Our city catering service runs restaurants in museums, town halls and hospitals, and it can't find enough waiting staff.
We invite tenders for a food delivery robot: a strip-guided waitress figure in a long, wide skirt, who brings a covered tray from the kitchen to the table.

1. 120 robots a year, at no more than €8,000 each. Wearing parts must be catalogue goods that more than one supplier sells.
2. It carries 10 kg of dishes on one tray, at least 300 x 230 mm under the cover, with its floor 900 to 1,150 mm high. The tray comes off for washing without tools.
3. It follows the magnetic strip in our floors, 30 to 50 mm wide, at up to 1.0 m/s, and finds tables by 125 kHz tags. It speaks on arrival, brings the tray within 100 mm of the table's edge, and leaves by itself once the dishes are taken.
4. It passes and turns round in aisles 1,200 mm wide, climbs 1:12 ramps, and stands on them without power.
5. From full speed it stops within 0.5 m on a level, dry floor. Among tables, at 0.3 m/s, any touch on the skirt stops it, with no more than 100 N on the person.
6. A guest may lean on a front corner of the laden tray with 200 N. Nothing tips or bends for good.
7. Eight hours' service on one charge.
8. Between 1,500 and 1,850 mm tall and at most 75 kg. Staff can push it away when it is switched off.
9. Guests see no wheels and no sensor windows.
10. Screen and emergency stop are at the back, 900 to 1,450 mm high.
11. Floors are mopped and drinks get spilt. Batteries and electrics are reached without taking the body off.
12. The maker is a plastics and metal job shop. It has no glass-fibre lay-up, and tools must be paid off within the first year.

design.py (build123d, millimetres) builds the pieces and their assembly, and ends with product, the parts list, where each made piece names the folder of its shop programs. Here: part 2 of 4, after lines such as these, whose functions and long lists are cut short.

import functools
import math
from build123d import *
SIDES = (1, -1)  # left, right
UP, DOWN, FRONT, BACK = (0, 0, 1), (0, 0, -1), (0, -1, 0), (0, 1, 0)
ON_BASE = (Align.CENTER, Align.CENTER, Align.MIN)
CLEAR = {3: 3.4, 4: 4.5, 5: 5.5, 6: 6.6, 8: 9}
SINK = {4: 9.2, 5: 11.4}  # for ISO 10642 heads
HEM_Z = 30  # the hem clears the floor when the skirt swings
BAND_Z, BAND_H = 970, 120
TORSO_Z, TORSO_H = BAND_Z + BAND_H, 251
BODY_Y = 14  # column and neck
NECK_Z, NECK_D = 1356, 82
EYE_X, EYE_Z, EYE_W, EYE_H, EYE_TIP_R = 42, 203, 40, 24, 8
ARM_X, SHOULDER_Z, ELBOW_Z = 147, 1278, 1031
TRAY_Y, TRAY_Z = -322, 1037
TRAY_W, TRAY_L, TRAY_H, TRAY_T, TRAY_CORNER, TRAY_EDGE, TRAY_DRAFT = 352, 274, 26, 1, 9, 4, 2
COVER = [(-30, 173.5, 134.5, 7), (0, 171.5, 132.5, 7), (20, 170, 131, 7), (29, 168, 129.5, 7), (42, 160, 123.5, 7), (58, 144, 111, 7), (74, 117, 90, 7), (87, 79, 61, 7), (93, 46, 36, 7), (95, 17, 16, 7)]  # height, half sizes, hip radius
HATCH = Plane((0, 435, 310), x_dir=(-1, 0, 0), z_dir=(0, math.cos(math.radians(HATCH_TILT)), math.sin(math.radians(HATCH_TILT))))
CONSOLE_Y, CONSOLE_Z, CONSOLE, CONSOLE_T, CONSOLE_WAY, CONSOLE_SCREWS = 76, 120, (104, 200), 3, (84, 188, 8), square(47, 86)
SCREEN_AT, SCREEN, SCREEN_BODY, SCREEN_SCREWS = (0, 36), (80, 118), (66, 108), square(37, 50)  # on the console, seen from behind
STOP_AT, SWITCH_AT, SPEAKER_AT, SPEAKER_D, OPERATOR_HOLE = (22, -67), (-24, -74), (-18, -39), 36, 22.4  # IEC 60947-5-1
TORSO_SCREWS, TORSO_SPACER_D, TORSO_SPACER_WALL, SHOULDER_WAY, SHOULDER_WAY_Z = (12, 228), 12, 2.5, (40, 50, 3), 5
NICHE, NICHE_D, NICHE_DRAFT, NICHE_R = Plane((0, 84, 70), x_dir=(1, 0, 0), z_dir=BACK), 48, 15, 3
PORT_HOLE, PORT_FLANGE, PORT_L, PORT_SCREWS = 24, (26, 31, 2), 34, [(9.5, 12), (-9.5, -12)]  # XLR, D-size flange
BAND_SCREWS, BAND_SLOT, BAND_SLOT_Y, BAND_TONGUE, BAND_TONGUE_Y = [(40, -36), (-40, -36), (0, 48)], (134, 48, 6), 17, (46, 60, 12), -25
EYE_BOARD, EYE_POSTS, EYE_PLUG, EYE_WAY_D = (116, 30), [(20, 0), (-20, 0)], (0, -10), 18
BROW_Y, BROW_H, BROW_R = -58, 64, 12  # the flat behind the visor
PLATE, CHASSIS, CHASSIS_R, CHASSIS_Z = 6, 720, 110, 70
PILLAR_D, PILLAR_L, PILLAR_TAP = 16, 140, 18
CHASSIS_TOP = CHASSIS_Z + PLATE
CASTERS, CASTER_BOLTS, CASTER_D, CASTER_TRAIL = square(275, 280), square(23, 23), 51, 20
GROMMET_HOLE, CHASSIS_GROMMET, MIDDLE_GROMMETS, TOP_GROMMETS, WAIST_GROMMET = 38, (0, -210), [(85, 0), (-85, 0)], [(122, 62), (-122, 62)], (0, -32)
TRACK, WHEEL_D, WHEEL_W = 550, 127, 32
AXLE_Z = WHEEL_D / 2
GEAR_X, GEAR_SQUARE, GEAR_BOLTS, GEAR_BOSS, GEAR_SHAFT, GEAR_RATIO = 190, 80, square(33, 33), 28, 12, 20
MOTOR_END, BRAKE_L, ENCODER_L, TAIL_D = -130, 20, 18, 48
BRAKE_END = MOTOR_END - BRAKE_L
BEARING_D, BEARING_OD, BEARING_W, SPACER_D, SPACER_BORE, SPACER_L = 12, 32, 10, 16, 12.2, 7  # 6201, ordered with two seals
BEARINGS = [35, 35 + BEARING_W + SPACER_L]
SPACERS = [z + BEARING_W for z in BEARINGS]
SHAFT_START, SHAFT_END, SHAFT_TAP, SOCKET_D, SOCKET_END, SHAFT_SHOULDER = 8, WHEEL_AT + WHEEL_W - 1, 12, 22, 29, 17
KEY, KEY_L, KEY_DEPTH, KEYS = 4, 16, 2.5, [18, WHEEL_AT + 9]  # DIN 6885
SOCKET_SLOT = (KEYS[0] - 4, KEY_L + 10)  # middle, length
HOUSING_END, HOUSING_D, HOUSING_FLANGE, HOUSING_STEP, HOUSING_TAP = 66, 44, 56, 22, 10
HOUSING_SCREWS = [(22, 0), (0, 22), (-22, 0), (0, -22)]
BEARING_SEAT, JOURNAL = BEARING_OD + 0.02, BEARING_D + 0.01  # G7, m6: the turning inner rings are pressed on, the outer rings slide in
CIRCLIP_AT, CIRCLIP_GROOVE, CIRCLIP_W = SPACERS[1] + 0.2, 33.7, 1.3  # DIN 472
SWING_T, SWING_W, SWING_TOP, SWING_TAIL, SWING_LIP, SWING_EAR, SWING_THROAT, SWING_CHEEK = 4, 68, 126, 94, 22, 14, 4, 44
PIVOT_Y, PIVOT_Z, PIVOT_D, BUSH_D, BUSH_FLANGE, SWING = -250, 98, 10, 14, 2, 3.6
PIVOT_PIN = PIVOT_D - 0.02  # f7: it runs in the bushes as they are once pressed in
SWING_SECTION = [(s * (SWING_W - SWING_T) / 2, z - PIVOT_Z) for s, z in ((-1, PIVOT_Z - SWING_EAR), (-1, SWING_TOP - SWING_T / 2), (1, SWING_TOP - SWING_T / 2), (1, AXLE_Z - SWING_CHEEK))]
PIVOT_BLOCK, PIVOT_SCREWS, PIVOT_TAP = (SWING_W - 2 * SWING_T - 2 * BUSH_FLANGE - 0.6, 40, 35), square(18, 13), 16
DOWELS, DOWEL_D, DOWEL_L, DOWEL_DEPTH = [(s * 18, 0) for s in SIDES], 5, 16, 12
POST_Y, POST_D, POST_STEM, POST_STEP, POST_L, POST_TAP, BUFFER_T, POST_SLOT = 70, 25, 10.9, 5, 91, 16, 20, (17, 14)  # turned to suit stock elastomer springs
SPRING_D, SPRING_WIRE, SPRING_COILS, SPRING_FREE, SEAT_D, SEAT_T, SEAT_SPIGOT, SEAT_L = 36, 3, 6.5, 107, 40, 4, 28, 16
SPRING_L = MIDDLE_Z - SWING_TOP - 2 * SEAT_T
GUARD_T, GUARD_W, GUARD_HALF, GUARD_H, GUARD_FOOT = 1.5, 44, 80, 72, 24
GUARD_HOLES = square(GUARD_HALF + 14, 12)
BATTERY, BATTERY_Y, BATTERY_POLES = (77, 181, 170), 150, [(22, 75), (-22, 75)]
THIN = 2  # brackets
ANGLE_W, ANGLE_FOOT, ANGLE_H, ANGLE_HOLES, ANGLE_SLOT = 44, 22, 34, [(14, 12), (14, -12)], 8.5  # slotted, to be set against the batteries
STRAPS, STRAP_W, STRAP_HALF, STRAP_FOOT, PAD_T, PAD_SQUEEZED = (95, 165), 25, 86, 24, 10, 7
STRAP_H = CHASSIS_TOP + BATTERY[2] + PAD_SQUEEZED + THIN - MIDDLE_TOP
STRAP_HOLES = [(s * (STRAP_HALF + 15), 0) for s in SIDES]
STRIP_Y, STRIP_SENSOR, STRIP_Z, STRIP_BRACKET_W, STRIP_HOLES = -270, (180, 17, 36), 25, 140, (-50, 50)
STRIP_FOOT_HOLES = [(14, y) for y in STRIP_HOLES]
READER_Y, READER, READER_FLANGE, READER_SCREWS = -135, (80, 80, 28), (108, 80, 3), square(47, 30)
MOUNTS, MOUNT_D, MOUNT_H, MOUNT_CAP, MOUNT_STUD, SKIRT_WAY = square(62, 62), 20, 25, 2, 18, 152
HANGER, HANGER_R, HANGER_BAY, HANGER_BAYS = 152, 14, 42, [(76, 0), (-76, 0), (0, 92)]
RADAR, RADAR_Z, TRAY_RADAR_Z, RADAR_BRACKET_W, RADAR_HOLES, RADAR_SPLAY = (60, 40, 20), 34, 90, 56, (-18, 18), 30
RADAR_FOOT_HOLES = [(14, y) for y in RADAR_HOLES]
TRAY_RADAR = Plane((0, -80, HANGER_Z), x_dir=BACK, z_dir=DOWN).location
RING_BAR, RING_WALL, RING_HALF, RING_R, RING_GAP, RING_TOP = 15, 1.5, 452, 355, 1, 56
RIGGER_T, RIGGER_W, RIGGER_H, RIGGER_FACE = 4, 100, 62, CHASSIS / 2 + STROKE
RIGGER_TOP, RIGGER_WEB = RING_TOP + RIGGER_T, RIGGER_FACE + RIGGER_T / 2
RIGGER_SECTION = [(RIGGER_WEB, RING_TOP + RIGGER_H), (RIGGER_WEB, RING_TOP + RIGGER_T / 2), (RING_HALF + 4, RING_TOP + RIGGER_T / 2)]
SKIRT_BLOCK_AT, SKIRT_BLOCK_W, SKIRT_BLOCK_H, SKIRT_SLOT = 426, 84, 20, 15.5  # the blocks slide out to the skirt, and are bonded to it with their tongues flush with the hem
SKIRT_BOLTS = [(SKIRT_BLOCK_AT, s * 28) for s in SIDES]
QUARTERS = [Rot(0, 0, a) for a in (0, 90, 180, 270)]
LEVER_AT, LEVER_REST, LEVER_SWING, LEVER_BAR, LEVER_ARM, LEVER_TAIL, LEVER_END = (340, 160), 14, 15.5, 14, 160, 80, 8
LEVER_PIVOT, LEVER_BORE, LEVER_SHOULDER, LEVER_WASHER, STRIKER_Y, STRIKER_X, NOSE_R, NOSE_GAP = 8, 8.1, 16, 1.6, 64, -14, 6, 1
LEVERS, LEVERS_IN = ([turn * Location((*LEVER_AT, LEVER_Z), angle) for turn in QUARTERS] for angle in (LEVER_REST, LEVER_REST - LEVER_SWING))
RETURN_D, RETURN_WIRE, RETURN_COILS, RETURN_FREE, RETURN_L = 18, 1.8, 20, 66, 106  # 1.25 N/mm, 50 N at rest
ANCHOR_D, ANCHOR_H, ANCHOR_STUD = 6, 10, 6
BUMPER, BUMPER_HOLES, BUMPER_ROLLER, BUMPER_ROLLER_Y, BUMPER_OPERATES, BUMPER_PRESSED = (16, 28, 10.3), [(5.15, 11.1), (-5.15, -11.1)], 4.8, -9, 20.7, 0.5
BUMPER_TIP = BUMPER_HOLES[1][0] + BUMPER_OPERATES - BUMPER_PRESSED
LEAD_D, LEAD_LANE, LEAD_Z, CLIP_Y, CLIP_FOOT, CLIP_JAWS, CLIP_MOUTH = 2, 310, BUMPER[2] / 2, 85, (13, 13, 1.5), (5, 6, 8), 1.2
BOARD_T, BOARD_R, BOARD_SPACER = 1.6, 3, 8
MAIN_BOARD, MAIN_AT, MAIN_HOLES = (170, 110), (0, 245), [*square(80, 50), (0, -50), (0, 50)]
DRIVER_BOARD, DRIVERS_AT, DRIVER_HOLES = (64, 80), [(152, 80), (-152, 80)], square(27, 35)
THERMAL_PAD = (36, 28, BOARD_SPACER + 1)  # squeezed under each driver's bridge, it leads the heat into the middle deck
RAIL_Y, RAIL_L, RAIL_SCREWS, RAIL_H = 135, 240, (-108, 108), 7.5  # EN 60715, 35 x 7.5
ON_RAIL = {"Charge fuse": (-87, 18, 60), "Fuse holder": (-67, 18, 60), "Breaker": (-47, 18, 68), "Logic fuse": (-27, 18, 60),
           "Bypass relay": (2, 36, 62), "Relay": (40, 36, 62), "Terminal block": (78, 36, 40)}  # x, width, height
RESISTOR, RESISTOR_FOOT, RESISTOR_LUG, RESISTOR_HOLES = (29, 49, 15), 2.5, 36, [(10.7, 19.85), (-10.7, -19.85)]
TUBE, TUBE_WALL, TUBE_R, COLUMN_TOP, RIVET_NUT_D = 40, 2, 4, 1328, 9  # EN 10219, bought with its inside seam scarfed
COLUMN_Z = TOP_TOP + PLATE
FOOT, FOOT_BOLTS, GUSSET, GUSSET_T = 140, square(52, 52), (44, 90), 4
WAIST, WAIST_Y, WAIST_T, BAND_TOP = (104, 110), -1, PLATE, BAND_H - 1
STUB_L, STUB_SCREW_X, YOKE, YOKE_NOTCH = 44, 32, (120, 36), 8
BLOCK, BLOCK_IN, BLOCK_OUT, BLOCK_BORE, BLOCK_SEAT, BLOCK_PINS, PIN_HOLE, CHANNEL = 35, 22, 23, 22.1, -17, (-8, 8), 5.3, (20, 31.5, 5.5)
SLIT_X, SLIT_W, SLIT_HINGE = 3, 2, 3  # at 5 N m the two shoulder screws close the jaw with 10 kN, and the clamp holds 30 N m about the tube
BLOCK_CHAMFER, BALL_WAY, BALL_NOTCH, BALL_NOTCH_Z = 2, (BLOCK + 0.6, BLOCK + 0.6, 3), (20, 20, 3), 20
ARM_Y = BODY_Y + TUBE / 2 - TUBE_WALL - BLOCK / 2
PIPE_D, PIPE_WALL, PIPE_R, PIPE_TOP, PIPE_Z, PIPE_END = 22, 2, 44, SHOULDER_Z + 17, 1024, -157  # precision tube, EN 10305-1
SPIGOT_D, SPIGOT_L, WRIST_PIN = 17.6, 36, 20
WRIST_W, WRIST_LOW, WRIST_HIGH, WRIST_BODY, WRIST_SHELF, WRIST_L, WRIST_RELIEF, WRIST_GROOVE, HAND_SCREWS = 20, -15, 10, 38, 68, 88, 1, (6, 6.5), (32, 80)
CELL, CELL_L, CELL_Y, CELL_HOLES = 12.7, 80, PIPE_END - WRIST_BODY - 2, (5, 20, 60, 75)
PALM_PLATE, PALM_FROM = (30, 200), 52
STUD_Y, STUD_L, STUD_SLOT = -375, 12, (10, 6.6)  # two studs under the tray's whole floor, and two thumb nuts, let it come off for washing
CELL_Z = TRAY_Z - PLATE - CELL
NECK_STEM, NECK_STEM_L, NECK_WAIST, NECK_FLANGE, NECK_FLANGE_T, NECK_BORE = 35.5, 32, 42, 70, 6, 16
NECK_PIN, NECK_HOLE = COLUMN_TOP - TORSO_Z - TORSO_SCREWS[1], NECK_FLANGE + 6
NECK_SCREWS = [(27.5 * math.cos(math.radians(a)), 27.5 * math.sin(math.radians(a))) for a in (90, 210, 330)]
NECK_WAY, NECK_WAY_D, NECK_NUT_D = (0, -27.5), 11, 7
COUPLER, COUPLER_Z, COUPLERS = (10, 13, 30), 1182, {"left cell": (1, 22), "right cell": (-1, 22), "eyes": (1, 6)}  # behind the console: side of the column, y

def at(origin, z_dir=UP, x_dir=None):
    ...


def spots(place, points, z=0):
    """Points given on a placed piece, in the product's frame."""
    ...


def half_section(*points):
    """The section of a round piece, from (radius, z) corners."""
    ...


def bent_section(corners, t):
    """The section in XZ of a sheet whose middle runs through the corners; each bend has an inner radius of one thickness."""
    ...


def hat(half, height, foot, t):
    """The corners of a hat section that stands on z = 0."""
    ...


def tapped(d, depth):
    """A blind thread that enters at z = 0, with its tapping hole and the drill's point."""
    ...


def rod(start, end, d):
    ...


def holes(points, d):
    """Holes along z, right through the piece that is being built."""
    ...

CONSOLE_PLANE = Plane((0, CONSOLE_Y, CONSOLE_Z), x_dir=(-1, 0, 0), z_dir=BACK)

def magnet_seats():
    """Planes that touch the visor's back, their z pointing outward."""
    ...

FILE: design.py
def make_pillar():
    with BuildPart() as pillar:
        Cylinder(PILLAR_D / 2, PILLAR_L, align=ON_BASE)
        chamfer(pillar.edges().filter_by(GeomType.CIRCLE), 0.5)
        for end in (at((0, 0, 0), DOWN), at((0, 0, PILLAR_L))):
            add(end * tapped(8, PILLAR_TAP), mode=Mode.SUBTRACT)
    return pillar.part


# Drive units

def swing_arm(s):
    """A channel over the motor with its origin on the pivot; the deep cheek, at s * x, carries the gearhead and the wheel's bearings."""
    axle, tail = (-PIVOT_Y, AXLE_Z - PIVOT_Z), SWING_TAIL - PIVOT_Y
    lip, low = SWING_TOP - SWING_LIP - PIVOT_Z, AXLE_Z - SWING_CHEEK - PIVOT_Z
    deep = [(-SWING_EAR, -SWING_EAR), (SWING_EAR + 4, -SWING_EAR), (axle[0] - SWING_CHEEK, -SWING_THROAT), (axle[0] - SWING_CHEEK, low), (axle[0] + SWING_CHEEK, low), (axle[0] + SWING_CHEEK, lip), (tail, lip)]
    shallow = [(-SWING_EAR, -SWING_EAR), (SWING_EAR + 4, -SWING_EAR), (3 * SWING_EAR, lip), (tail, lip)]
    with BuildPart() as arm:
        extrude(bent_section([(s * x, z) for x, z in SWING_SECTION], SWING_T), amount=2 * tail, both=True)
        with BuildPart(mode=Mode.INTERSECT):
            for side, edge in ((s, deep), (-s, shallow)):
                with BuildSketch(Plane.YZ) as cheek:
                    Polygon(*edge, (tail, 60), (-SWING_EAR, 60), align=None)
                    fillet(cheek.vertices().filter_by(lambda v: v.Y < 50), 5)
                extrude(amount=SWING_W, dir=(side, 0, 0))
        add(rod((-SWING_W, 0, 0), (SWING_W, 0, 0), BUSH_D), mode=Mode.SUBTRACT)
        with BuildSketch(Plane.YZ):
            with Locations(axle):
                Circle(GEAR_BOSS / 2 + 1)
                with Locations(*GEAR_BOLTS):
                    Circle(CLEAR[5] / 2)
        extrude(amount=SWING_W, dir=(s, 0, 0), mode=Mode.SUBTRACT)
        with Locations(*[at((s * (SWING_W / 2 - SWING_T), axle[0] + y, axle[1] + z), (-s, 0, 0)) for y, z in HOUSING_SCREWS]):
            CounterSinkHole(CLEAR[4] / 2, SINK[4] / 2, SWING_T + 1, 90)
        holes([(0, axle[0])], CLEAR[6])
        with BuildSketch():
            with Locations((0, POST_Y - PIVOT_Y)):
                SlotOverall(*POST_SLOT, rotation=90)
        extrude(amount=60, mode=Mode.SUBTRACT)
    return arm.part


def make_left_swing_arm():
    return swing_arm(1)


def make_right_swing_arm():
    return swing_arm(-1)


def make_pivot_block():
    length, width, height = PIVOT_BLOCK
    axis = PIVOT_Z - CHASSIS_TOP
    with BuildPart() as block:
        Box(*PIVOT_BLOCK, align=ON_BASE)
        with Locations(at((length / 2, 0, axis), (1, 0, 0))):
            CounterSinkHole(PIVOT_D / 2, PIVOT_D / 2 + 0.5, length + 1, 90)
        add(rod((0, 0, axis), (0, -width, axis), 6), mode=Mode.SUBTRACT)  # set screw
        for x, y in PIVOT_SCREWS:
            add(at((x, y, 0), DOWN) * tapped(6, PIVOT_TAP), mode=Mode.SUBTRACT)
        for x, y in DOWELS:
            add(Pos(x, y) * Solid.revolve(half_section((0, 0), (DOWEL_D / 2, 0), (DOWEL_D / 2, DOWEL_DEPTH), (0, DOWEL_DEPTH + 0.3 * DOWEL_D)), 360, Axis.Z), mode=Mode.SUBTRACT)
    return block.part


HOUSING_OUTSIDE = [(HOUSING_D / 2 - 0.5, HOUSING_END), (HOUSING_D / 2, HOUSING_END - 0.5), (HOUSING_D / 2, HOUSING_STEP), (HOUSING_FLANGE / 2 - 0.5, HOUSING_STEP),
                   (HOUSING_FLANGE / 2, HOUSING_STEP - 0.5), (HOUSING_FLANGE / 2, SWING_T)]
HOUSING_INSIDE = [(BEARING_SEAT / 2 + 0.5, HOUSING_END), (BEARING_SEAT / 2, HOUSING_END - 0.5), (BEARING_SEAT / 2, BEARINGS[0]), (GEAR_BOSS / 2, BEARINGS[0]), (GEAR_BOSS / 2, SWING_T)]


def make_bearing_housing():
    with BuildPart() as housing:
        revolve(half_section(*HOUSING_OUTSIDE, *HOUSING_INSIDE[::-1]), Axis.Z)
        add(rod((0, 0, CIRCLIP_AT), (0, 0, CIRCLIP_AT + CIRCLIP_W), CIRCLIP_GROOVE), mode=Mode.SUBTRACT)
        for x, y in HOUSING_SCREWS:
            add(at((x, y, SWING_T), DOWN) * tapped(4, HOUSING_TAP), mode=Mode.SUBTRACT)
    return housing.part


WHEEL_SEAT = BEARING_D - 0.04
SHAFT_OUTSIDE = [(WHEEL_SEAT / 2 - 0.5, SHAFT_END), (WHEEL_SEAT / 2, SHAFT_END - 0.5), (WHEEL_SEAT / 2, SPACERS[1] + 2), (JOURNAL / 2, SPACERS[1] + 1), (JOURNAL / 2, BEARINGS[0]),
                 (SHAFT_SHOULDER / 2, BEARINGS[0]), (SHAFT_SHOULDER / 2, BEARINGS[0] - 1), (SOCKET_D / 2, BEARINGS[0] - 3), (SOCKET_D / 2, SHAFT_START)]


def keyway(radius_, z, length, width=KEY):
    """A slot for a key on the +x side, with its floor at that radius."""
    with BuildPart() as slot:
        with BuildSketch(Plane.YZ.offset(radius_)):
            with Locations((0, z)):
                SlotOverall(length, width, rotation=90)
        extrude(amount=12)
    return slot.part


def make_wheel_shaft():
    bore = GEAR_SHAFT / 2
    with BuildPart() as shaft:
        revolve(half_section((0, SHAFT_END), *SHAFT_OUTSIDE, (bore + 0.5, SHAFT_START), (bore, SHAFT_START + 0.5), (bore, SOCKET_END), (0, SOCKET_END + 0.6 * bore)), Axis.Z)
        add(Pos(0, 0, SHAFT_END) * tapped(6, SHAFT_TAP), mode=Mode.SUBTRACT)
        add(keyway(0, *SOCKET_SLOT), mode=Mode.SUBTRACT)  # open slot for the gearhead's key
        add(keyway(BEARING_D / 2 - KEY_DEPTH, KEYS[1], KEY_L), mode=Mode.SUBTRACT)
    return shaft.part


def make_spacer():
    with BuildPart() as spacer:
        Cylinder(SPACER_D / 2, SPACER_L, align=ON_BASE)
        holes([(0, 0)], SPACER_BORE)
    return spacer.part


POST_OUTSIDE = [(POST_STEM / 2 - 0.5, POST_L), (POST_STEM / 2, POST_L - 0.5), (POST_STEM / 2, POST_STEP), (POST_D / 2, POST_STEP), (POST_D / 2, 0)]


def make_stop_post():
    with BuildPart() as post:
        revolve(half_section((0, POST_L), *POST_OUTSIDE, (0, 0)), Axis.Z)
        for end in (at((0, 0, 0), DOWN), at((0, 0, POST_L))):
            add(end * tapped(6, POST_TAP), mode=Mode.SUBTRACT)
    return post.part


SEAT_OUTSIDE = [(SEAT_SPIGOT / 2 - 2, SEAT_L), (SEAT_SPIGOT / 2, SEAT_L - 3), (SEAT_SPIGOT / 2, SEAT_T), (SEAT_D / 2, SEAT_T), (SEAT_D / 2, 0)]


def make_spring_seat():
    with BuildPart() as seat:
        revolve(half_section((0, SEAT_L), *SEAT_OUTSIDE, (0, 0)), Axis.Z)
        holes([(0, 0)], 6)
    return seat.part


def make_spring():
    with BuildPart() as spring:
        Cylinder(SPRING_D / 2, SPRING_L, align=ON_BASE)
        holes([(0, 0)], SPRING_D - 2 * SPRING_WIRE)
    return spring.part


# Bent brackets

GUARD_SECTION = hat(GUARD_HALF, GUARD_H, GUARD_FOOT, GUARD_T)
STRAP_SECTION = hat(STRAP_HALF, STRAP_H, STRAP_FOOT, THIN)
ANGLE_SECTION = [(THIN / 2, ANGLE_H), (THIN / 2, THIN / 2), (ANGLE_FOOT, THIN / 2)]
STRIP_SECTION = [(THIN / 2, STRIP_Z + 8 - CHASSIS_Z), (THIN / 2, -THIN / 2), (ANGLE_FOOT, -THIN / 2)]
RADAR_SECTION, TRAY_RADAR_SECTION = ([(THIN / 2, z + 10), (THIN / 2, THIN / 2), (ANGLE_FOOT, THIN / 2)] for z in (RADAR_Z, TRAY_RADAR_Z))
STRIP_SCREW_Z = STRIP_Z + STRIP_SENSOR[2] / 2


def bracket(corners, t, width, points, d=CLEAR[4]):
    with BuildPart() as sheet:
        extrude(bent_section(corners, t), amount=width / 2, both=True)
        fillet(sheet.edges().filter_by(lambda e: e.geom_type == GeomType.LINE and abs(e.length - t) < 0.01 and min(math.dist((e.center().X, e.center().Z), end) for end in (corners[0], corners[-1])) < 0.01), 3)
        holes(points, d)
    return sheet.part


def make_wheel_guard():
    return bracket(GUARD_SECTION, GUARD_T, GUARD_W, GUARD_HOLES)


def make_battery_strap():
    return bracket(STRAP_SECTION, THIN, STRAP_W, STRAP_HOLES)


def make_battery_angle():
    with BuildPart() as angle:
        add(bracket(ANGLE_SECTION, THIN, ANGLE_W, ANGLE_HOLES))
        with BuildSketch():
            with Locations(*ANGLE_HOLES):
                SlotOverall(ANGLE_SLOT, CLEAR[4])
        extrude(amount=THIN, mode=Mode.SUBTRACT)
    return angle.part


def radar_bracket(corners, z):
    with BuildPart() as sheet:
        add(bracket(corners, THIN, RADAR_BRACKET_W, RADAR_FOOT_HOLES))
        for y in RADAR_HOLES:
            add(rod((-1, y, z), (THIN + 1, y, z), CLEAR[4]), mode=Mode.SUBTRACT)
    return sheet.part


def make_radar_bracket():
    return radar_bracket(RADAR_SECTION, RADAR_Z)


def make_tray_radar_bracket():
    return radar_bracket(TRAY_RADAR_SECTION, TRAY_RADAR_Z)


def make_strip_bracket():
    with BuildPart() as sheet:
        add(bracket(STRIP_SECTION, THIN, STRIP_BRACKET_W, STRIP_FOOT_HOLES))
        for y in STRIP_HOLES:
            add(rod((-1, y, STRIP_SCREW_Z - CHASSIS_Z), (THIN + 1, y, STRIP_SCREW_Z - CHASSIS_Z), CLEAR[4]), mode=Mode.SUBTRACT)
    return sheet.part


def make_battery_pad():
    with BuildPart() as pad:
        with BuildSketch():
            RectangleRounded(2 * BATTERY[0] - 10, STRAP_W - 3, 2)
        extrude(amount=PAD_T)
    return pad.part


# Skirt ring. It is welded round a chassis plate, with packers of STROKE behind the outriggers.

RING_STRAIGHT = RING_HALF - RING_R


def make_ring_half():
    with BuildPart() as ring:
        with BuildLine():
            FilletPolyline((RING_GAP, -RING_HALF), (RING_HALF, -RING_HALF), (RING_HALF, RING_HALF), (RING_GAP, RING_HALF), radius=RING_R)
        with BuildSketch(Plane.YZ.offset(RING_GAP)):
            with Locations((-RING_HALF, 0)):
                Rectangle(RING_BAR, RING_BAR)
                Rectangle(RING_BAR - 2 * RING_WALL, RING_BAR - 2 * RING_WALL, mode=Mode.SUBTRACT)
        sweep()
    return ring.part


def make_outrigger():
    """Its web faces the chassis' edge and a bumper lever, and its foot joins the ring to a skirt block."""
    with BuildPart() as rigger:
        add(bracket(RIGGER_SECTION, RIGGER_T, RIGGER_W, SKIRT_BOLTS, CLEAR[5]))
        with BuildSketch():
            with Locations(*SKIRT_BOLTS):
                SlotOverall(SKIRT_SLOT, CLEAR[5])
        extrude(amount=RIGGER_TOP, mode=Mode.SUBTRACT)
    return rigger.part


def make_bumper_lever():
    """Its origin lies on the pivot; the long arm carries the nose screw, and the tail the striker screw and the spring's anchor."""
    with BuildPart() as lever:
        with Locations((0, (LEVER_TAIL - LEVER_ARM) / 2, 0)):
            Box(LEVER_BAR, LEVER_ARM + LEVER_TAIL + 2 * LEVER_END, LEVER_BAR)
        holes([(0, 0)], LEVER_BORE)
        holes([(0, LEVER_TAIL)], 5)
        for y in (-LEVER_ARM, STRIKER_Y):
            add(rod((-LEVER_BAR, y, 0), (LEVER_BAR, y, 0), 6), mode=Mode.SUBTRACT)
    return lever.part


def make_lever_spring():
    with BuildPart() as spring:
        with Locations((0, 0, RETURN_L / 2)):
            Cylinder(RETURN_D / 2, RETURN_L - RETURN_D - 2 * RETURN_WIRE)
        holes([(0, 0)], RETURN_D - 2 * RETURN_WIRE)
        with BuildSketch(Plane.XZ):
            with Locations((0, RETURN_L / 2)):
                SlotOverall(RETURN_L, RETURN_D, rotation=90)
                SlotOverall(RETURN_L - RETURN_WIRE, RETURN_D - 2 * RETURN_WIRE, rotation=90, mode=Mode.SUBTRACT)
        extrude(amount=RETURN_WIRE / 2, both=True)
    return spring.part


# Column

COLUMN_L = COLUMN_TOP - COLUMN_Z
COLUMN_HOLES = [(TORSO_Z + z - COLUMN_Z, d) for z, d in zip(TORSO_SCREWS, (RIVET_NUT_D, CLEAR[6]))]


def box_tube(length):
    with BuildPart() as tube:
        with BuildSketch():
            RectangleRounded(TUBE, TUBE, TUBE_R)
            RectangleRounded(TUBE - 2 * TUBE_WALL, TUBE - 2 * TUBE_WALL, TUBE_R - TUBE_WALL, mode=Mode.SUBTRACT)
        extrude(amount=length)
    return tube.part


def make_column():
    with BuildPart() as column:
        add(box_tube(COLUMN_L))
        for z, d in COLUMN_HOLES:
            add(rod((0, 0, z), (0, TUBE, z), d), mode=Mode.SUBTRACT)
    return column.part


def make_shoulder_stub():
    with BuildPart() as stub:
        add(box_tube(STUB_L))
        for x in BLOCK_PINS:
            add(rod((x, 0, STUB_SCREW_X - TUBE / 2), (x, TUBE, STUB_SCREW_X - TUBE / 2), CLEAR[5]), mode=Mode.SUBTRACT)
    return stub.part


STUB_SCREWS = [(s * STUB_SCREW_X, z) for s in SIDES for z in BLOCK_PINS]


def make_shoulder_plate():
    """Welded across the back of the column and both stubs, it takes the arms' torque off the stubs' thin walls."""
    with BuildPart() as plate:
        with BuildSketch():
            RectangleRounded(*YOKE, 5)
            with Locations(*[(0, s * YOKE[1] / 2) for s in SIDES]):  # lets the upper torso spacer in, either way up
                Circle(YOKE_NOTCH, mode=Mode.SUBTRACT)
        extrude(amount=PLATE)
        holes(STUB_SCREWS, CLEAR[5])
    return plate.part


def make_column_foot():
    with BuildPart() as foot:
        with BuildSketch():
            RectangleRounded(FOOT, FOOT, 12)
        extrude(amount=PLATE)
        holes(FOOT_BOLTS, CLEAR[8])
        holes([(0, 0)], 12)  # vent
    return foot.part


def make_gusset():
    with BuildPart() as gusset:
        with BuildSketch():
            reach, height = GUSSET
            Polygon((7, 0), (reach, 0), (reach, 8), (8, height), (0, height), (0, 7), align=None)
        extrude(amount=GUSSET_T)
    return gusset.part


def make_waist_plate():
    with BuildPart() as plate:
        with BuildSketch():
            with Locations((0, WAIST_Y)):
                RectangleRounded(*WAIST, 20)
            with Locations((0, BODY_Y)):
                RectangleRounded(TUBE + 0.4, TUBE + 0.4, TUBE_R, mode=Mode.SUBTRACT)
        extrude(amount=WAIST_T)
        holes([WAIST_GROMMET], GROMMET_HOLE)
        holes(BAND_SCREWS, 5)
    return plate.part


HANGER_TAPS = [p[:2] for p in spots(TRAY_RADAR, RADAR_FOOT_HOLES)]


def make_hanger_plate():
    """Welded round the column inside the skirt's neck; the rubber mounts stand on its four arms."""
    with BuildPart() as plate:
        with BuildSketch():
            RectangleRounded(HANGER, HANGER, HANGER_R)
            with Locations(*HANGER_BAYS):
                Circle(HANGER_BAY, mode=Mode.SUBTRACT)
            with Locations((0, BODY_Y)):
                RectangleRounded(TUBE + 0.4, TUBE + 0.4, TUBE_R, mode=Mode.SUBTRACT)
        extrude(amount=PLATE)
        holes([WAIST_GROMMET], GROMMET_HOLE)
        holes(MOUNTS, CLEAR[6])
        holes(HANGER_TAPS, 4)
    return plate.part


NECK_H = NECK_Z - COLUMN_TOP
NECK_OUTSIDE = [(NECK_STEM / 2 - 1, -NECK_STEM_L), (NECK_STEM / 2, 1 - NECK_STEM_L), (NECK_STEM / 2, 0), (NECK_WAIST / 2, 0), (NECK_WAIST / 2, NECK_H - NECK_FLANGE_T),
                (NECK_FLANGE / 2, NECK_H - NECK_FLANGE_T), (NECK_FLANGE / 2, NECK_H)]


def make_neck_bracket():
    with BuildPart() as neck:
        revolve(half_section(*NECK_OUTSIDE, (NECK_BORE / 2, NECK_H), (NECK_BORE / 2, -NECK_STEM_L)), Axis.Z)
        holes(NECK_SCREWS, CLEAR[5])
        holes([NECK_WAY], NECK_WAY_D)
        add(rod((0, 0, -NECK_PIN), (0, TUBE, -NECK_PIN), 6), mode=Mode.SUBTRACT)
    return neck.part


# The arms' bones

def make_shoulder_block():
    """Its origin lies on the arm tube. A slit makes a jaw of its outer end, which two screws draw onto the tube; they pass through the tube too, and the channel leads the driver to them."""
    width, depth, corner = CHANNEL
    with BuildPart() as block:
        with Locations(((BLOCK_IN - ARM_X + BLOCK_OUT) / 2, 0, 0)):
            Box(ARM_X + BLOCK_OUT - BLOCK_IN, BLOCK, BLOCK)
        chamfer(block.edges().filter_by(Axis.X), BLOCK_CHAMFER)  # clears the stub's inside corners
        with BuildSketch(Plane.XY.offset(BLOCK / 2)):
            with Locations((BLOCK_SEAT - ARM_X / 2, 0)):
                RectangleRounded(ARM_X, width, corner)
        extrude(amount=-depth, mode=Mode.SUBTRACT)
        with Locations((0, 0, BLOCK / 2)):
            CounterSinkHole(BLOCK_BORE / 2, BLOCK_BORE / 2 + 0.5, BLOCK + 1, 90)
        with Locations((SLIT_X + SLIT_W / 2, SLIT_HINGE, 0)):
            Box(SLIT_W, BLOCK, BLOCK, mode=Mode.SUBTRACT)
        for z in BLOCK_PINS:
            add(rod((BLOCK_SEAT, 0, z), (0, 0, z), CLEAR[5]), mode=Mode.SUBTRACT)
            add(rod((0, 0, z), (BLOCK_OUT, 0, z), 5), mode=Mode.SUBTRACT)  # threaded in the jaw only
            add(rod((STUB_SCREW_X - ARM_X, -BLOCK, z), (STUB_SCREW_X - ARM_X, BLOCK, z), 5), mode=Mode.SUBTRACT)
    return block.part


PIPE_RISE, PIPE_REACH = PIPE_TOP - PIPE_Z, ARM_Y - PIPE_END


def make_arm_tube():
    with BuildPart() as tube:
        with BuildLine(Plane.YZ):
            FilletPolyline((0, PIPE_RISE), (0, 0), (-PIPE_REACH, 0), radius=PIPE_R)
        with BuildSketch(Plane.XY.offset(PIPE_RISE)):
            Circle(PIPE_D / 2)
            Circle(PIPE_D / 2 - PIPE_WALL, mode=Mode.SUBTRACT)
        sweep()
        for z in BLOCK_PINS:
            add(rod((-PIPE_D, 0, SHOULDER_Z + z - PIPE_Z), (PIPE_D, 0, SHOULDER_Z + z - PIPE_Z), PIN_HOLE), mode=Mode.SUBTRACT)
        add(rod((0, WRIST_PIN - PIPE_REACH, 0), (0, WRIST_PIN - PIPE_REACH, -PIPE_D), CLEAR[5]), mode=Mode.SUBTRACT)
    return tube.part


WRIST_CELL_HOLES = [(0, CELL_Y - y - PIPE_END) for y in CELL_HOLES[:2]]


def make_wrist_block():
    """Its origin lies in the mouth of the arm tube; the shelf bears the root of the load cell, and the tongue ahead of it the hand."""
    with BuildPart() as block:
        with BuildSketch(Plane.YZ):
            shelf = CELL_Z - PIPE_Z
            Polygon((0, WRIST_HIGH), (-WRIST_BODY, WRIST_HIGH), (-WRIST_BODY, shelf), (-WRIST_SHELF, shelf), (-WRIST_SHELF, shelf - WRIST_RELIEF),
                    (-WRIST_L, shelf - WRIST_RELIEF), (-WRIST_L, WRIST_LOW), (0, WRIST_LOW), align=None)
        extrude(amount=WRIST_W / 2, both=True)
        add(rod((0, 0, 0), (0, SPIGOT_L, 0), SPIGOT_D))
        chamfer(block.edges().group_by(Axis.Y)[-1], 0.8)
        with Locations((0, 0, WRIST_HIGH - WRIST_GROOVE[1])):  # cable groove
            Box(WRIST_GROOVE[0], 2 * WRIST_L, 20, align=ON_BASE, mode=Mode.SUBTRACT)
        holes([(0, WRIST_PIN)], 5)
        holes([(0, -y) for y in HAND_SCREWS], 4)
        holes(WRIST_CELL_HOLES, CLEAR[5])
    return block.part


PALM_CELL_HOLES = [(0, PALM_FROM - y) for y in CELL_HOLES[2:]]


def make_palm_plate():
    with BuildPart() as plate:
        with BuildSketch():
            RectangleRounded(*PALM_PLATE, 5, align=(Align.CENTER, Align.MAX))
        extrude(amount=PLATE)
        with Locations(*[(x, y, PLATE) for x, y in PALM_CELL_HOLES]):
            CounterSinkHole(CLEAR[5] / 2, SINK[5] / 2, PLATE + 1, 90)
        with BuildSketch():
            with Locations((0, STUD_Y - CELL_Y + PALM_FROM)):
                SlotOverall(*STUD_SLOT)
        extrude(amount=PLATE, mode=Mode.SUBTRACT)
    return plate.part


# Bare circuit boards

def bare_board(size, points):
    with BuildPart() as board:
        with BuildSketch():
            RectangleRounded(*size, BOARD_R)
        extrude(amount=BOARD_T)
        holes(points, 3.2)
    return board.part


def make_main_board():
    return bare_board(MAIN_BOARD, MAIN_HOLES)


def make_driver_board():
    return bare_board(DRIVER_BOARD, DRIVER_HOLES)


def make_eye_board():
    return bare_board(EYE_BOARD, EYE_POSTS)


# Bought parts. The parts of a gear motor have their origin on the gearhead's face.
# Every screw without a lock nut takes medium thread lock, except those that go into plastic shells and their inserts.

HEADS = {"ISO4762": {3: (5.5, 3, 2.5), 4: (7, 4, 3), 5: (8.5, 5, 4), 6: (10, 6, 5), 8: (13, 8, 6)}, "ISO7380": {4: (7.6, 2.2, 2.5), 5: (9.5, 2.75, 3), 6: (10.5, 3.3, 4)},
         "ISO10642": {4: (8.96, 2.48, 2.5), 5: (11.2, 3.1, 3)}, "ISO4026": {6: (6, 0, 3)}}  # head across, high, key
FASTENERS = {"Pillar screw": "ISO4762 M8x20", "Foot bolt": "ISO4762 M8x25", "Caster bolt": "ISO7380 M6x20", "Pivot screw": "ISO4762 M6x20",
             "Post screw": "ISO4762 M6x20", "Buffer screw": "ISO7380 M6x12", "Seat screw": "ISO4762 M6x20", "Wheel screw, thread lock": "ISO7380 M6x12", "Pivot set screw": "ISO4026 M6x12",
             "Gearhead screw": "ISO4762 M5x16", "Housing screw": "ISO10642 M4x12", "Board screw": "ISO4762 M3x16", "Bumper screw": "ISO4762 M3x16",
             "Skirt screw": "ISO7380 M5x12", "Hatch screw": "ISO7380 M5x12", "Band screw": "ISO7380 M5x12", "Torso screw": "ISO7380 M6x55",
             "Stub screw": "ISO7380 M5x16", "Shoulder screw": "ISO4762 M5x40", "Wrist screw": "ISO7380 M5x16", "Cell screw": "ISO7380 M5x20", "Palm screw": "ISO10642 M5x16",
             "Hand screw": "ISO7380 M4x10", "Knob screw": "ISO7380 M5x10", "Head screw": "ISO7380 M5x16", "Eye board screw": "ISO4762 M3x16", "Bridge screw": "ISO7380 M5x10",
             **{f"{held} screw": "ISO7380 M4x8" for held in ("Angle", "Guard", "Strap", "Bracket", "Strip sensor", "Radar", "Reader", "Rail")},
             **{f"{held} screw": "ISO4762 M3x8" for held in ("Screen", "Console", "Resistor", "Socket")}}


def make_screw(name):
    standard, size = FASTENERS[name].split()
    d, length = map(float, size.lstrip("M").split("x"))
    across, high, key = HEADS[standard][d]
    r, top = d / 2, high * (standard != "ISO10642")
    head = {"ISO4762": [(r, 0), (across / 2, 0), (across / 2, 0.9 * high), (0.45 * across, high)], "ISO10642": [(r, -high), (across / 2, 0)], "ISO4026": [(r, 0)]}
    dome = [(r, 0), (across / 2, 0), (across / 2, 0.15 * high), (0.44 * across, 0.45 * high), (0.22 * across, high)]
    with BuildPart() as screw:
        revolve(half_section((0, -length), (0.8 * r, -length), (r, 0.2 * r - length), *head.get(standard, dome), (0, top)), Axis.Z)
        with BuildSketch(Plane.XY.offset(top)):
            RegularPolygon(key / 2, 6, major_radius=False)
        extrude(amount=-0.55 * (high or d), mode=Mode.SUBTRACT)
    return screw.part


def make_ring(outer, bore, height, z=0):
    with BuildPart() as ring:
        with BuildSketch(Plane.XY.offset(z)):
            Circle(outer / 2)
            Circle(bore / 2, mode=Mode.SUBTRACT)
        extrude(amount=height)
    return ring.part


def make_nut(d, flats, high, insert=0):
    with BuildPart() as nut:
        with BuildSketch():
            RegularPolygon(flats / 2, 6, major_radius=False)
        extrude(amount=high)
        if insert:
            Cylinder(0.47 * flats, high + insert, align=ON_BASE)
        holes([(0, 0)], d)
    return nut.part


def make_flanged(flange, flange_t, outer, length, bore):
    """A bush with its flange above z = 0."""
    with BuildPart() as bush:
        revolve(half_section((bore / 2, flange_t), (flange / 2, flange_t), (flange / 2, 0), (outer / 2, 0), (outer / 2, -length), (bore / 2, -length)), Axis.Z)
    return bush.part


def make_disc(d, height):
    with BuildPart() as disc:
        Cylinder(d / 2, height, align=ON_BASE)
    return disc.part

def make_cable_bush():
    """Its flange lies above z = 0, and its barb catches under the plate."""
    r, barb = GROMMET_HOLE / 2, -PLATE - 0.1
    with BuildPart() as bush:
        revolve(half_section((r - 1.6, 2), (r + 2.5, 2), (r + 2.5, 0), (r - 0.1, 0), (r - 0.1, barb), (r + 0.5, barb), (r - 0.6, barb - 4), (r - 1.6, barb - 4)), Axis.Z)
    return bush.part


def make_resistor():
    width, length, height = RESISTOR
    with BuildPart() as resistor:
        Box(height, length, height, align=ON_BASE)
        with Locations(*RESISTOR_HOLES):
            Box(width - 2 * RESISTOR_HOLES[0][0], length - 2 * RESISTOR_HOLES[0][1], RESISTOR_FOOT, align=ON_BASE)
        add(rod((0, -RESISTOR_LUG, height / 2), (0, RESISTOR_LUG, height / 2), 2))
        holes(RESISTOR_HOLES, 3.2)
    return resistor.part


def make_pivot_pin():
    with BuildPart() as pin:
        Cylinder(PIVOT_PIN / 2, 70, align=ON_BASE)
        chamfer(pin.edges().filter_by(GeomType.CIRCLE), 1)
    return pin.part


def make_key():
    with BuildPart() as key:
        with BuildSketch(Plane.YZ):
            SlotOverall(KEY_L, KEY, rotation=90)
        extrude(amount=KEY)
    return key.part


def make_circlip():
    with BuildPart() as clip:
        add(make_ring(CIRCLIP_GROOVE, 27.5, 1.2))
        with Locations((15, 0, 0)):
            Box(10, 5, 4, mode=Mode.SUBTRACT)
    return clip.part


def make_gearhead():
    with BuildPart() as case:
        with BuildSketch():
            RectangleRounded(GEAR_SQUARE, GEAR_SQUARE, 7)
        extrude(amount=-45)
        Cylinder(GEAR_BOSS / 2 - 0.02, 7, align=ON_BASE)
        add(rod((0, 0, -45), (0, 0, -14), 56), mode=Mode.SUBTRACT)
        holes([(0, 0)], GEAR_SHAFT + 0.06)
        for x, y in GEAR_BOLTS:
            add(rod((x, y, 0), (x, y, -16), 5), mode=Mode.SUBTRACT)
    return case.part


def make_gearhead_shaft():
    with BuildPart() as shaft:
        r = GEAR_SHAFT / 2 - 0.01
        revolve(half_section((0, -24), (26, -24), (26, -14.1), (r, -14.1), (r, 27), (r - 0.5, 27.5), (0, 27.5)), Axis.Z)
        add(keyway(GEAR_SHAFT / 2 - KEY_DEPTH, KEYS[0], KEY_L, KEY - 0.02), mode=Mode.SUBTRACT)  # P9
    return shaft.part


def make_motor():
    with BuildPart() as case:
        with BuildSketch(Plane.XY.offset(-45)):
            RectangleRounded(GEAR_SQUARE, GEAR_SQUARE, 7)
        extrude(amount=-8)
        add(rod((0, 0, -50), (0, 0, MOTOR_END), 63))
        with Locations((33, 0, -108)):  # socket for the leads
            Box(12, 20, 16)
        add(rod((0, 0, -58), (0, 0, -118), 41), mode=Mode.SUBTRACT)
        holes([(0, 0)], 8.06)
    return case.part


def make_motor_rotor():
    """With the brake's disc and the encoder's on its tail."""
    discs = [point for z, t in ((MOTOR_END - 2, 2), (BRAKE_END - 8, 1)) for point in ((4, z), (16, z), (16, z - t), (4, z - t))]
    with BuildPart() as rotor:
        revolve(half_section((0, -24.5), (5.5, -24.5), (5.5, -44.9), (4, -44.9), (4, -61), (20, -61), (20, -104), (9, -104), (9, -117.9), (4, -117.9), *discs[:-1], (0, discs[-1][1])), Axis.Z)
    return rotor.part


def make_motor_brake():
    """Springs close it, and its coil opens it."""
    with BuildPart() as brake:
        add(rod((0, 0, MOTOR_END), (0, 0, BRAKE_END), TAIL_D))
        with Locations((27, 0, MOTOR_END - BRAKE_L / 2)):  # socket
            Box(10, 10, 8)
        add(rod((0, 0, MOTOR_END), (0, 0, MOTOR_END - 5), 38), mode=Mode.SUBTRACT)
        holes([(0, 0)], 10)
    return brake.part


def make_encoder():
    with BuildPart() as encoder:
        add(rod((0, 0, BRAKE_END), (0, 0, BRAKE_END - ENCODER_L), TAIL_D))
        with Locations((27, 0, BRAKE_END - ENCODER_L / 2)):  # socket
            Box(10, 14, 10)
        add(rod((0, 0, BRAKE_END), (0, 0, BRAKE_END - 14), 38), mode=Mode.SUBTRACT)
    return encoder.part


def make_wheel_hub():
    w = WHEEL_W
    with BuildPart() as hub:
        revolve(half_section((6, 0), (15, 0), (15, 12), (45, 12), (45, 1), (51, 1), (51, w - 1), (45, w - 1), (45, w - 12), (15, w - 12), (15, w), (6, w)), Axis.Z)
        with Locations((4, 0, 0)):
            Box(8, KEY + 0.04, 3 * w, mode=Mode.SUBTRACT)
        with PolarLocations(30, 6, 30):
            Cylinder(8, 3 * w, mode=Mode.SUBTRACT)
    return hub.part


def make_tyre():
    with BuildPart() as tyre:
        add(make_ring(WHEEL_D, 102, WHEEL_W))
        fillet(tyre.edges().filter_by(GeomType.CIRCLE).group_by(SortBy.RADIUS)[-1], 5)
    return tyre.part


def make_caster_plate():
    with BuildPart() as plate:
        with BuildSketch():
            RectangleRounded(62, 62, 6)
        extrude(amount=-2.5)
        add(rod((0, 0, 0), (0, 0, -7), 44))
        add(rod((0, 0, 0), (0, 0, -13), 10))
        add(rod((0, 0, -13), (0, 0, -15), 16))
        holes(CASTER_BOLTS, CLEAR[6])
    return plate.part


def make_caster_fork():
    axle = CASTER_D / 2 - CHASSIS_Z
    with BuildPart() as fork:
        add(rod((0, 0, -7), (0, 0, -12.9), 44))
        for s in SIDES:
            with BuildSketch(Plane.YZ.offset(s * 11)) as leg:
                Polygon((-16, -12), (16, -12), (CASTER_TRAIL + 10, axle - 8), (CASTER_TRAIL - 8, axle - 8), align=None)
                fillet(leg.vertices().group_by(Axis.Y)[0], 6)
            extrude(amount=2.5, dir=(s, 0, 0))
        add(rod((-16, CASTER_TRAIL, axle), (16, CASTER_TRAIL, axle), 8))
        holes([(0, 0)], 10.1)
    return fork.part


def make_caster_wheel():
    with BuildPart() as wheel:
        add(make_ring(CASTER_D, 8.1, 21.6, -10.8))
        fillet(wheel.edges().filter_by(GeomType.CIRCLE).group_by(SortBy.RADIUS)[-1], 4)
    return wheel.part


def make_battery():
    with BuildPart() as battery:
        Box(*BATTERY, align=ON_BASE)
        fillet(battery.edges().filter_by(Axis.Z), 3)
        with Locations(*[(x, y, BATTERY[2] - 12) for x, y in BATTERY_POLES]):
            Box(34, 32, 12, align=ON_BASE, mode=Mode.SUBTRACT)
            Cylinder(6, 10, align=ON_BASE)
    return battery.part


def make_case(size, points, depth, d=4):
    """A sensor's case under z = 0, with tapped holes in its top."""
    with BuildPart() as case:
        with BuildSketch():
            RectangleRounded(*size[:2], 3)
        extrude(amount=-size[2])
        for x, y in points:
            add(rod((x, y, 0), (x, y, -depth), d), mode=Mode.SUBTRACT)
    return case.part


def make_tag_reader():
    with BuildPart() as reader:
        for width, length, height in (READER, READER_FLANGE):
            with BuildSketch():
                RectangleRounded(width, length, 3)
            extrude(amount=-height)
        holes(READER_SCREWS, CLEAR[4])
    return reader.part


def make_mount_half(height):
    """One end of a rubber mount, its stud under z = 0: the foot with the rubber, or the cap."""
    with BuildPart() as mount:
        Cylinder(MOUNT_D / 2, height, align=ON_BASE)
        add(rod((0, 0, -MOUNT_STUD), (0, 0, 0), 6))
    return mount.part


def make_bumper_switch():
    """It lies flat, its roller toward +x and pressed."""
    width, length, height = BUMPER
    roller = (BUMPER_TIP - BUMPER_ROLLER / 2, BUMPER_ROLLER_Y)
    with BuildPart() as switch:
        with BuildSketch():
            RectangleRounded(width, length, 2.5)
        extrude(amount=height)
        with BuildSketch(Plane.XY.offset(height / 2)):
            Polygon((width / 2 - 1, 8), (width / 2 - 1, 5), (roller[0] - 1, roller[1]), roller, align=None)
            with Locations(roller):
                Circle(BUMPER_ROLLER / 2)
        extrude(amount=2.4, both=True)
        holes(BUMPER_HOLES, 3.1)
    return switch.part


def make_lever_pivot():
    """A shoulder screw, its shoulder on z = 0."""
    r, top = LEVER_PIVOT / 2 - 0.02, LEVER_SHOULDER + 5.5
    with BuildPart() as screw:
        revolve(half_section((0, -11), (2.5, -11), (3, -10.5), (3, 0), (r, 0), (r, LEVER_SHOULDER), (6.5, LEVER_SHOULDER), (6.5, top), (0, top)), Axis.Z)
        with BuildSketch(Plane.XY.offset(top)):
            RegularPolygon(2, 6, major_radius=False)
        extrude(amount=-3.3, mode=Mode.SUBTRACT)
    return screw.part


def make_lever_nose():
    """A stop screw with its origin in the middle of its ball."""
    with BuildPart() as screw:
        Sphere(NOSE_R)
        add(rod((0, 0, 0), (0, 0, -30), 6))
        with BuildSketch(Plane.XY.offset(-30)):
            RegularPolygon(1.5, 6, major_radius=False)
        extrude(amount=3, mode=Mode.SUBTRACT)
    return screw.part


def make_lever_striker():
    with BuildPart() as bolt:
        with BuildSketch():
            RegularPolygon(5, 6, major_radius=False)
        extrude(amount=4)
        revolve(half_section((0, 0), (3, 0), (3, -24.4), (2.4, -25), (0, -25)), Axis.Z)
    return bolt.part


def make_anchor(height):
    """A post with a groove for a spring's hook at that height."""
    with BuildPart() as anchor:
        with BuildSketch():
            RegularPolygon(4, 6, major_radius=False)
        extrude(amount=height - RETURN_WIRE)
        Cylinder(ANCHOR_D / 2, height + RETURN_WIRE, align=ON_BASE)
        add(rod((0, 0, height + RETURN_WIRE), (0, 0, height + RETURN_WIRE + 2), 9))
        add(rod((0, 0, 0), (0, 0, -ANCHOR_STUD), 5))
    return anchor.part


def make_charge_socket():
    """Its flange lies above z = 0; the plug on its tail passes the hole in the band."""
    width, height, t = PORT_FLANGE
    with BuildPart() as socket:
        with BuildSketch():
            RectangleRounded(width, height, 3.5)
        extrude(amount=t)
        add(rod((0, 0, 0), (0, 0, -20), PORT_HOLE - 0.4))
        add(rod((0, 0, 0), (0, 0, -PORT_L), 16))
        add(rod((0, 0, t), (0, 0, -14), 19.4), mode=Mode.SUBTRACT)
        add(rod((0, 0, t), (0, 0, -14), 15.6))
        with PolarLocations(4, 3, angular_range=270):
            Cylinder(1.2, 20, mode=Mode.SUBTRACT)
        holes(PORT_SCREWS, 3.2)
    return socket.part


def make_coupler():
    """A mated pair of in-line plugs in a self-adhesive clip."""
    with BuildPart() as coupler:
        Box(*COUPLER, align=(Align.MIN, Align.CENTER, Align.MIN))
        with Locations((COUPLER[0], 0, COUPLER[2] / 2)):  # latch
            Box(3, 5, 12)
    return coupler.part


def make_tray_stud():
    with BuildPart() as stud:
        revolve(half_section((0, 0), (2.75, 0), (2.75, -0.8), (2, -0.8), (2, -STUD_L), (0, -STUD_L)), Axis.Z)
    return stud.part


def make_operator(bezel, high):
    """The fixed part of a 22 mm panel switch."""
    with BuildPart() as body:
        revolve(half_section((0, high), (bezel / 2 - 2, high), (bezel / 2, high - 2), (bezel / 2, 0), (11, 0), (11, -16), (10, -16), (10, -32), (0, -32)), Axis.Z)
        with Locations((-4, 0, -35), (4, 0, -35)):  # terminals
            Box(0.8, 4.8, 6)
    return body.part


def make_stop_head():
    with BuildPart() as head:
        revolve(half_section((0, 8), (8, 8), (8, 15), (20, 15), (20, 22), (16, 26), (0, 28)), Axis.Z)
    return head.part


def make_switch_knob():
    with BuildPart() as knob:
        with BuildSketch(Plane.XY.offset(5)):
            SlotOverall(22, 7)
        extrude(amount=12, taper=4)
    return knob.part


def make_screen():
    with BuildPart() as screen:
        with BuildSketch():
            RectangleRounded(*SCREEN, 4)
        extrude(amount=3)
        with BuildSketch():
            RectangleRounded(*SCREEN_BODY, 1)
        extrude(amount=-18)
        with Locations((0, 0, 3)):
            Box(55, 96, 1, mode=Mode.SUBTRACT)
        holes(SCREEN_SCREWS, 3.2)
    return screen.part


def make_speaker():
    with BuildPart() as speaker:
        r = SPEAKER_D / 2
        revolve(half_section((0, 3), (6, 4), (r - 3, 1), (r - 3, 0), (r, 0), (r, 3), (11, 7), (11, 14), (0, 14)), Axis.Z)
    return speaker.part


def make_load_cell():
    with BuildPart() as cell:
        Box(CELL, CELL_L, CELL, align=(Align.CENTER, Align.MAX, Align.MIN))
        for y in (-4, 4):
            add(rod((-CELL, y - CELL_L / 2, CELL / 2), (CELL, y - CELL_L / 2, CELL / 2), 9), mode=Mode.SUBTRACT)
        holes([(0, -y) for y in CELL_HOLES], 5)
    return cell.part


def make_rail():
    with BuildPart() as rail:
        with BuildSketch(Plane.YZ):
            Polygon((0, 0), (13.5, 0), (13.5, RAIL_H - 1), (17.5, RAIL_H - 1), (17.5, RAIL_H), (12.5, RAIL_H), (12.5, 1), (0, 1), align=None)
            mirror(about=Plane.YZ)
        extrude(amount=RAIL_L / 2, both=True)
        holes([(x, 0) for x in RAIL_SCREWS], 5.2)
    return rail.part


def make_rail_device(name):
    """A modular device that clips over the rail's lips; its terminals open upward."""
    _, width, height = ON_RAIL[name]
    with BuildPart() as device:
        with BuildSketch(Plane.YZ):
            Polygon((0, 0), (17.5, 0), (17.5, -1), (16.8, -1), (18, -4), (40, -4), (40, height - 16), (22, height - 16), (22, height), (0, height), align=None)
            mirror(about=Plane.YZ)
        extrude(amount=width / 2, both=True)
        with Locations((0, 0, height + 3)):
            Box(width - 8, 12, 6)
    return device.part


def make_cable_clip():
    """The lead runs along y, and is pressed in from above."""
    with BuildPart() as clip:
        Box(*CLIP_FOOT, align=ON_BASE)
        Box(*CLIP_JAWS, align=ON_BASE)
        add(rod((0, -CLIP_JAWS[1], LEAD_Z), (0, CLIP_JAWS[1], LEAD_Z), LEAD_D), mode=Mode.SUBTRACT)
        with Locations((0, 0, LEAD_Z)):
            Box(CLIP_MOUTH, *CLIP_JAWS[1:], align=ON_BASE, mode=Mode.SUBTRACT)
    return clip.part


def make_thermal_pad():
    with BuildPart() as pad:
        Box(*THERMAL_PAD, align=ON_BASE)
    return pad.part


def make_cable_tie():
    with BuildPart() as tie:
        with BuildSketch() as band:
            Polygon(*[(s * x, y) for s, way in ((1, 1), (-1, -1)) for x, y in [(TUBE / 2, TUBE / 2), (TUBE / 2, -TUBE / 2), (12.5, -TUBE / 2 - 19)][::way]], align=None)
            inside = band.sketch
            offset(amount=1.2)
            add(inside, mode=Mode.SUBTRACT)
        extrude(amount=4.8)
    return tie.part


# Where each copy stands. Copy 1 of a pair is the left one.

def on_axle(*lengths):
    return [at((s * (GEAR_X + z), 0, AXLE_Z), (s, 0, 0), UP) for s in SIDES for z in lengths]


def on_level(points, z, way=UP):
    return [at((p[0], p[1], z), way, (1, 0, 0)) for p in points]


def on_arms(y, z, way=UP):
    return on_level([(s * ARM_X, v) for s in SIDES for v in (y if isinstance(y, (list, tuple)) else [y])], z, way)


def on_back(points, y, z=TORSO_Z, way=BACK):
    return [at((u, y, z + v), way, (1, 0, 0)) for u, v in points]


def on_console(points, z=CONSOLE_T, way=UP):
    return [TORSO_PLACE * CONSOLE_PLANE.location * place for place in on_level(points, z, way)]


def on_brow(points, ahead=0):
    return on_back(points, BODY_Y + BROW_Y - ahead, NECK_Z + EYE_Z, FRONT)


def on_visor(depth):
    return [HEAD_PLACE * seat.offset(-depth).location for seat in magnet_seats()]


def in_niche(points, z=0):
    return [Pos(0, 0, BAND_Z) * NICHE.location * Pos(*point, z) for point in points]


def across_levers(x, y, way=1):
    """On each bumper lever's middle plane, pointing outward (1) or inward (-1)."""
    return [place * at((x, y, 0), (way, 0, 0), (0, 1, 0)) for place in LEVERS]


def on_column(*leads):
    return [Location((COUPLERS[lead][0] * TUBE / 2, COUPLERS[lead][1], COUPLER_Z), 90 - COUPLERS[lead][0] * 90) for lead in leads]


SKIRT_PLACE, HEAD_PLACE, TORSO_PLACE = Pos(0, 0, HEM_Z), Pos(0, BODY_Y, NECK_Z), Pos(0, 0, TORSO_Z)
HATCH_PLACES = [turn * SKIRT_PLACE * HATCH.location for turn in QUARTERS[::2]]
SHOULDERS = [Location((s * ARM_X, ARM_Y, SHOULDER_Z), 90 - s * 90) for s in SIDES]
SKIRT_SCREWS = [p for place in QUARTERS for p in spots(place, SKIRT_BOLTS)]
NECK_HOLES = spots(HEAD_PLACE, NECK_SCREWS)
TRAY_FLOOR = TRAY_Z + TRAY_T
COVER_Z = TRAY_FLOOR + 0.05  # room for the trimming tolerance of its rim
KNOB_BASE = COVER_Z + COVER[-1][0]
LOWER_BUFFER, UPPER_BUFFER = CHASSIS_TOP + POST_STEP, CHASSIS_TOP + POST_L - BUFFER_T
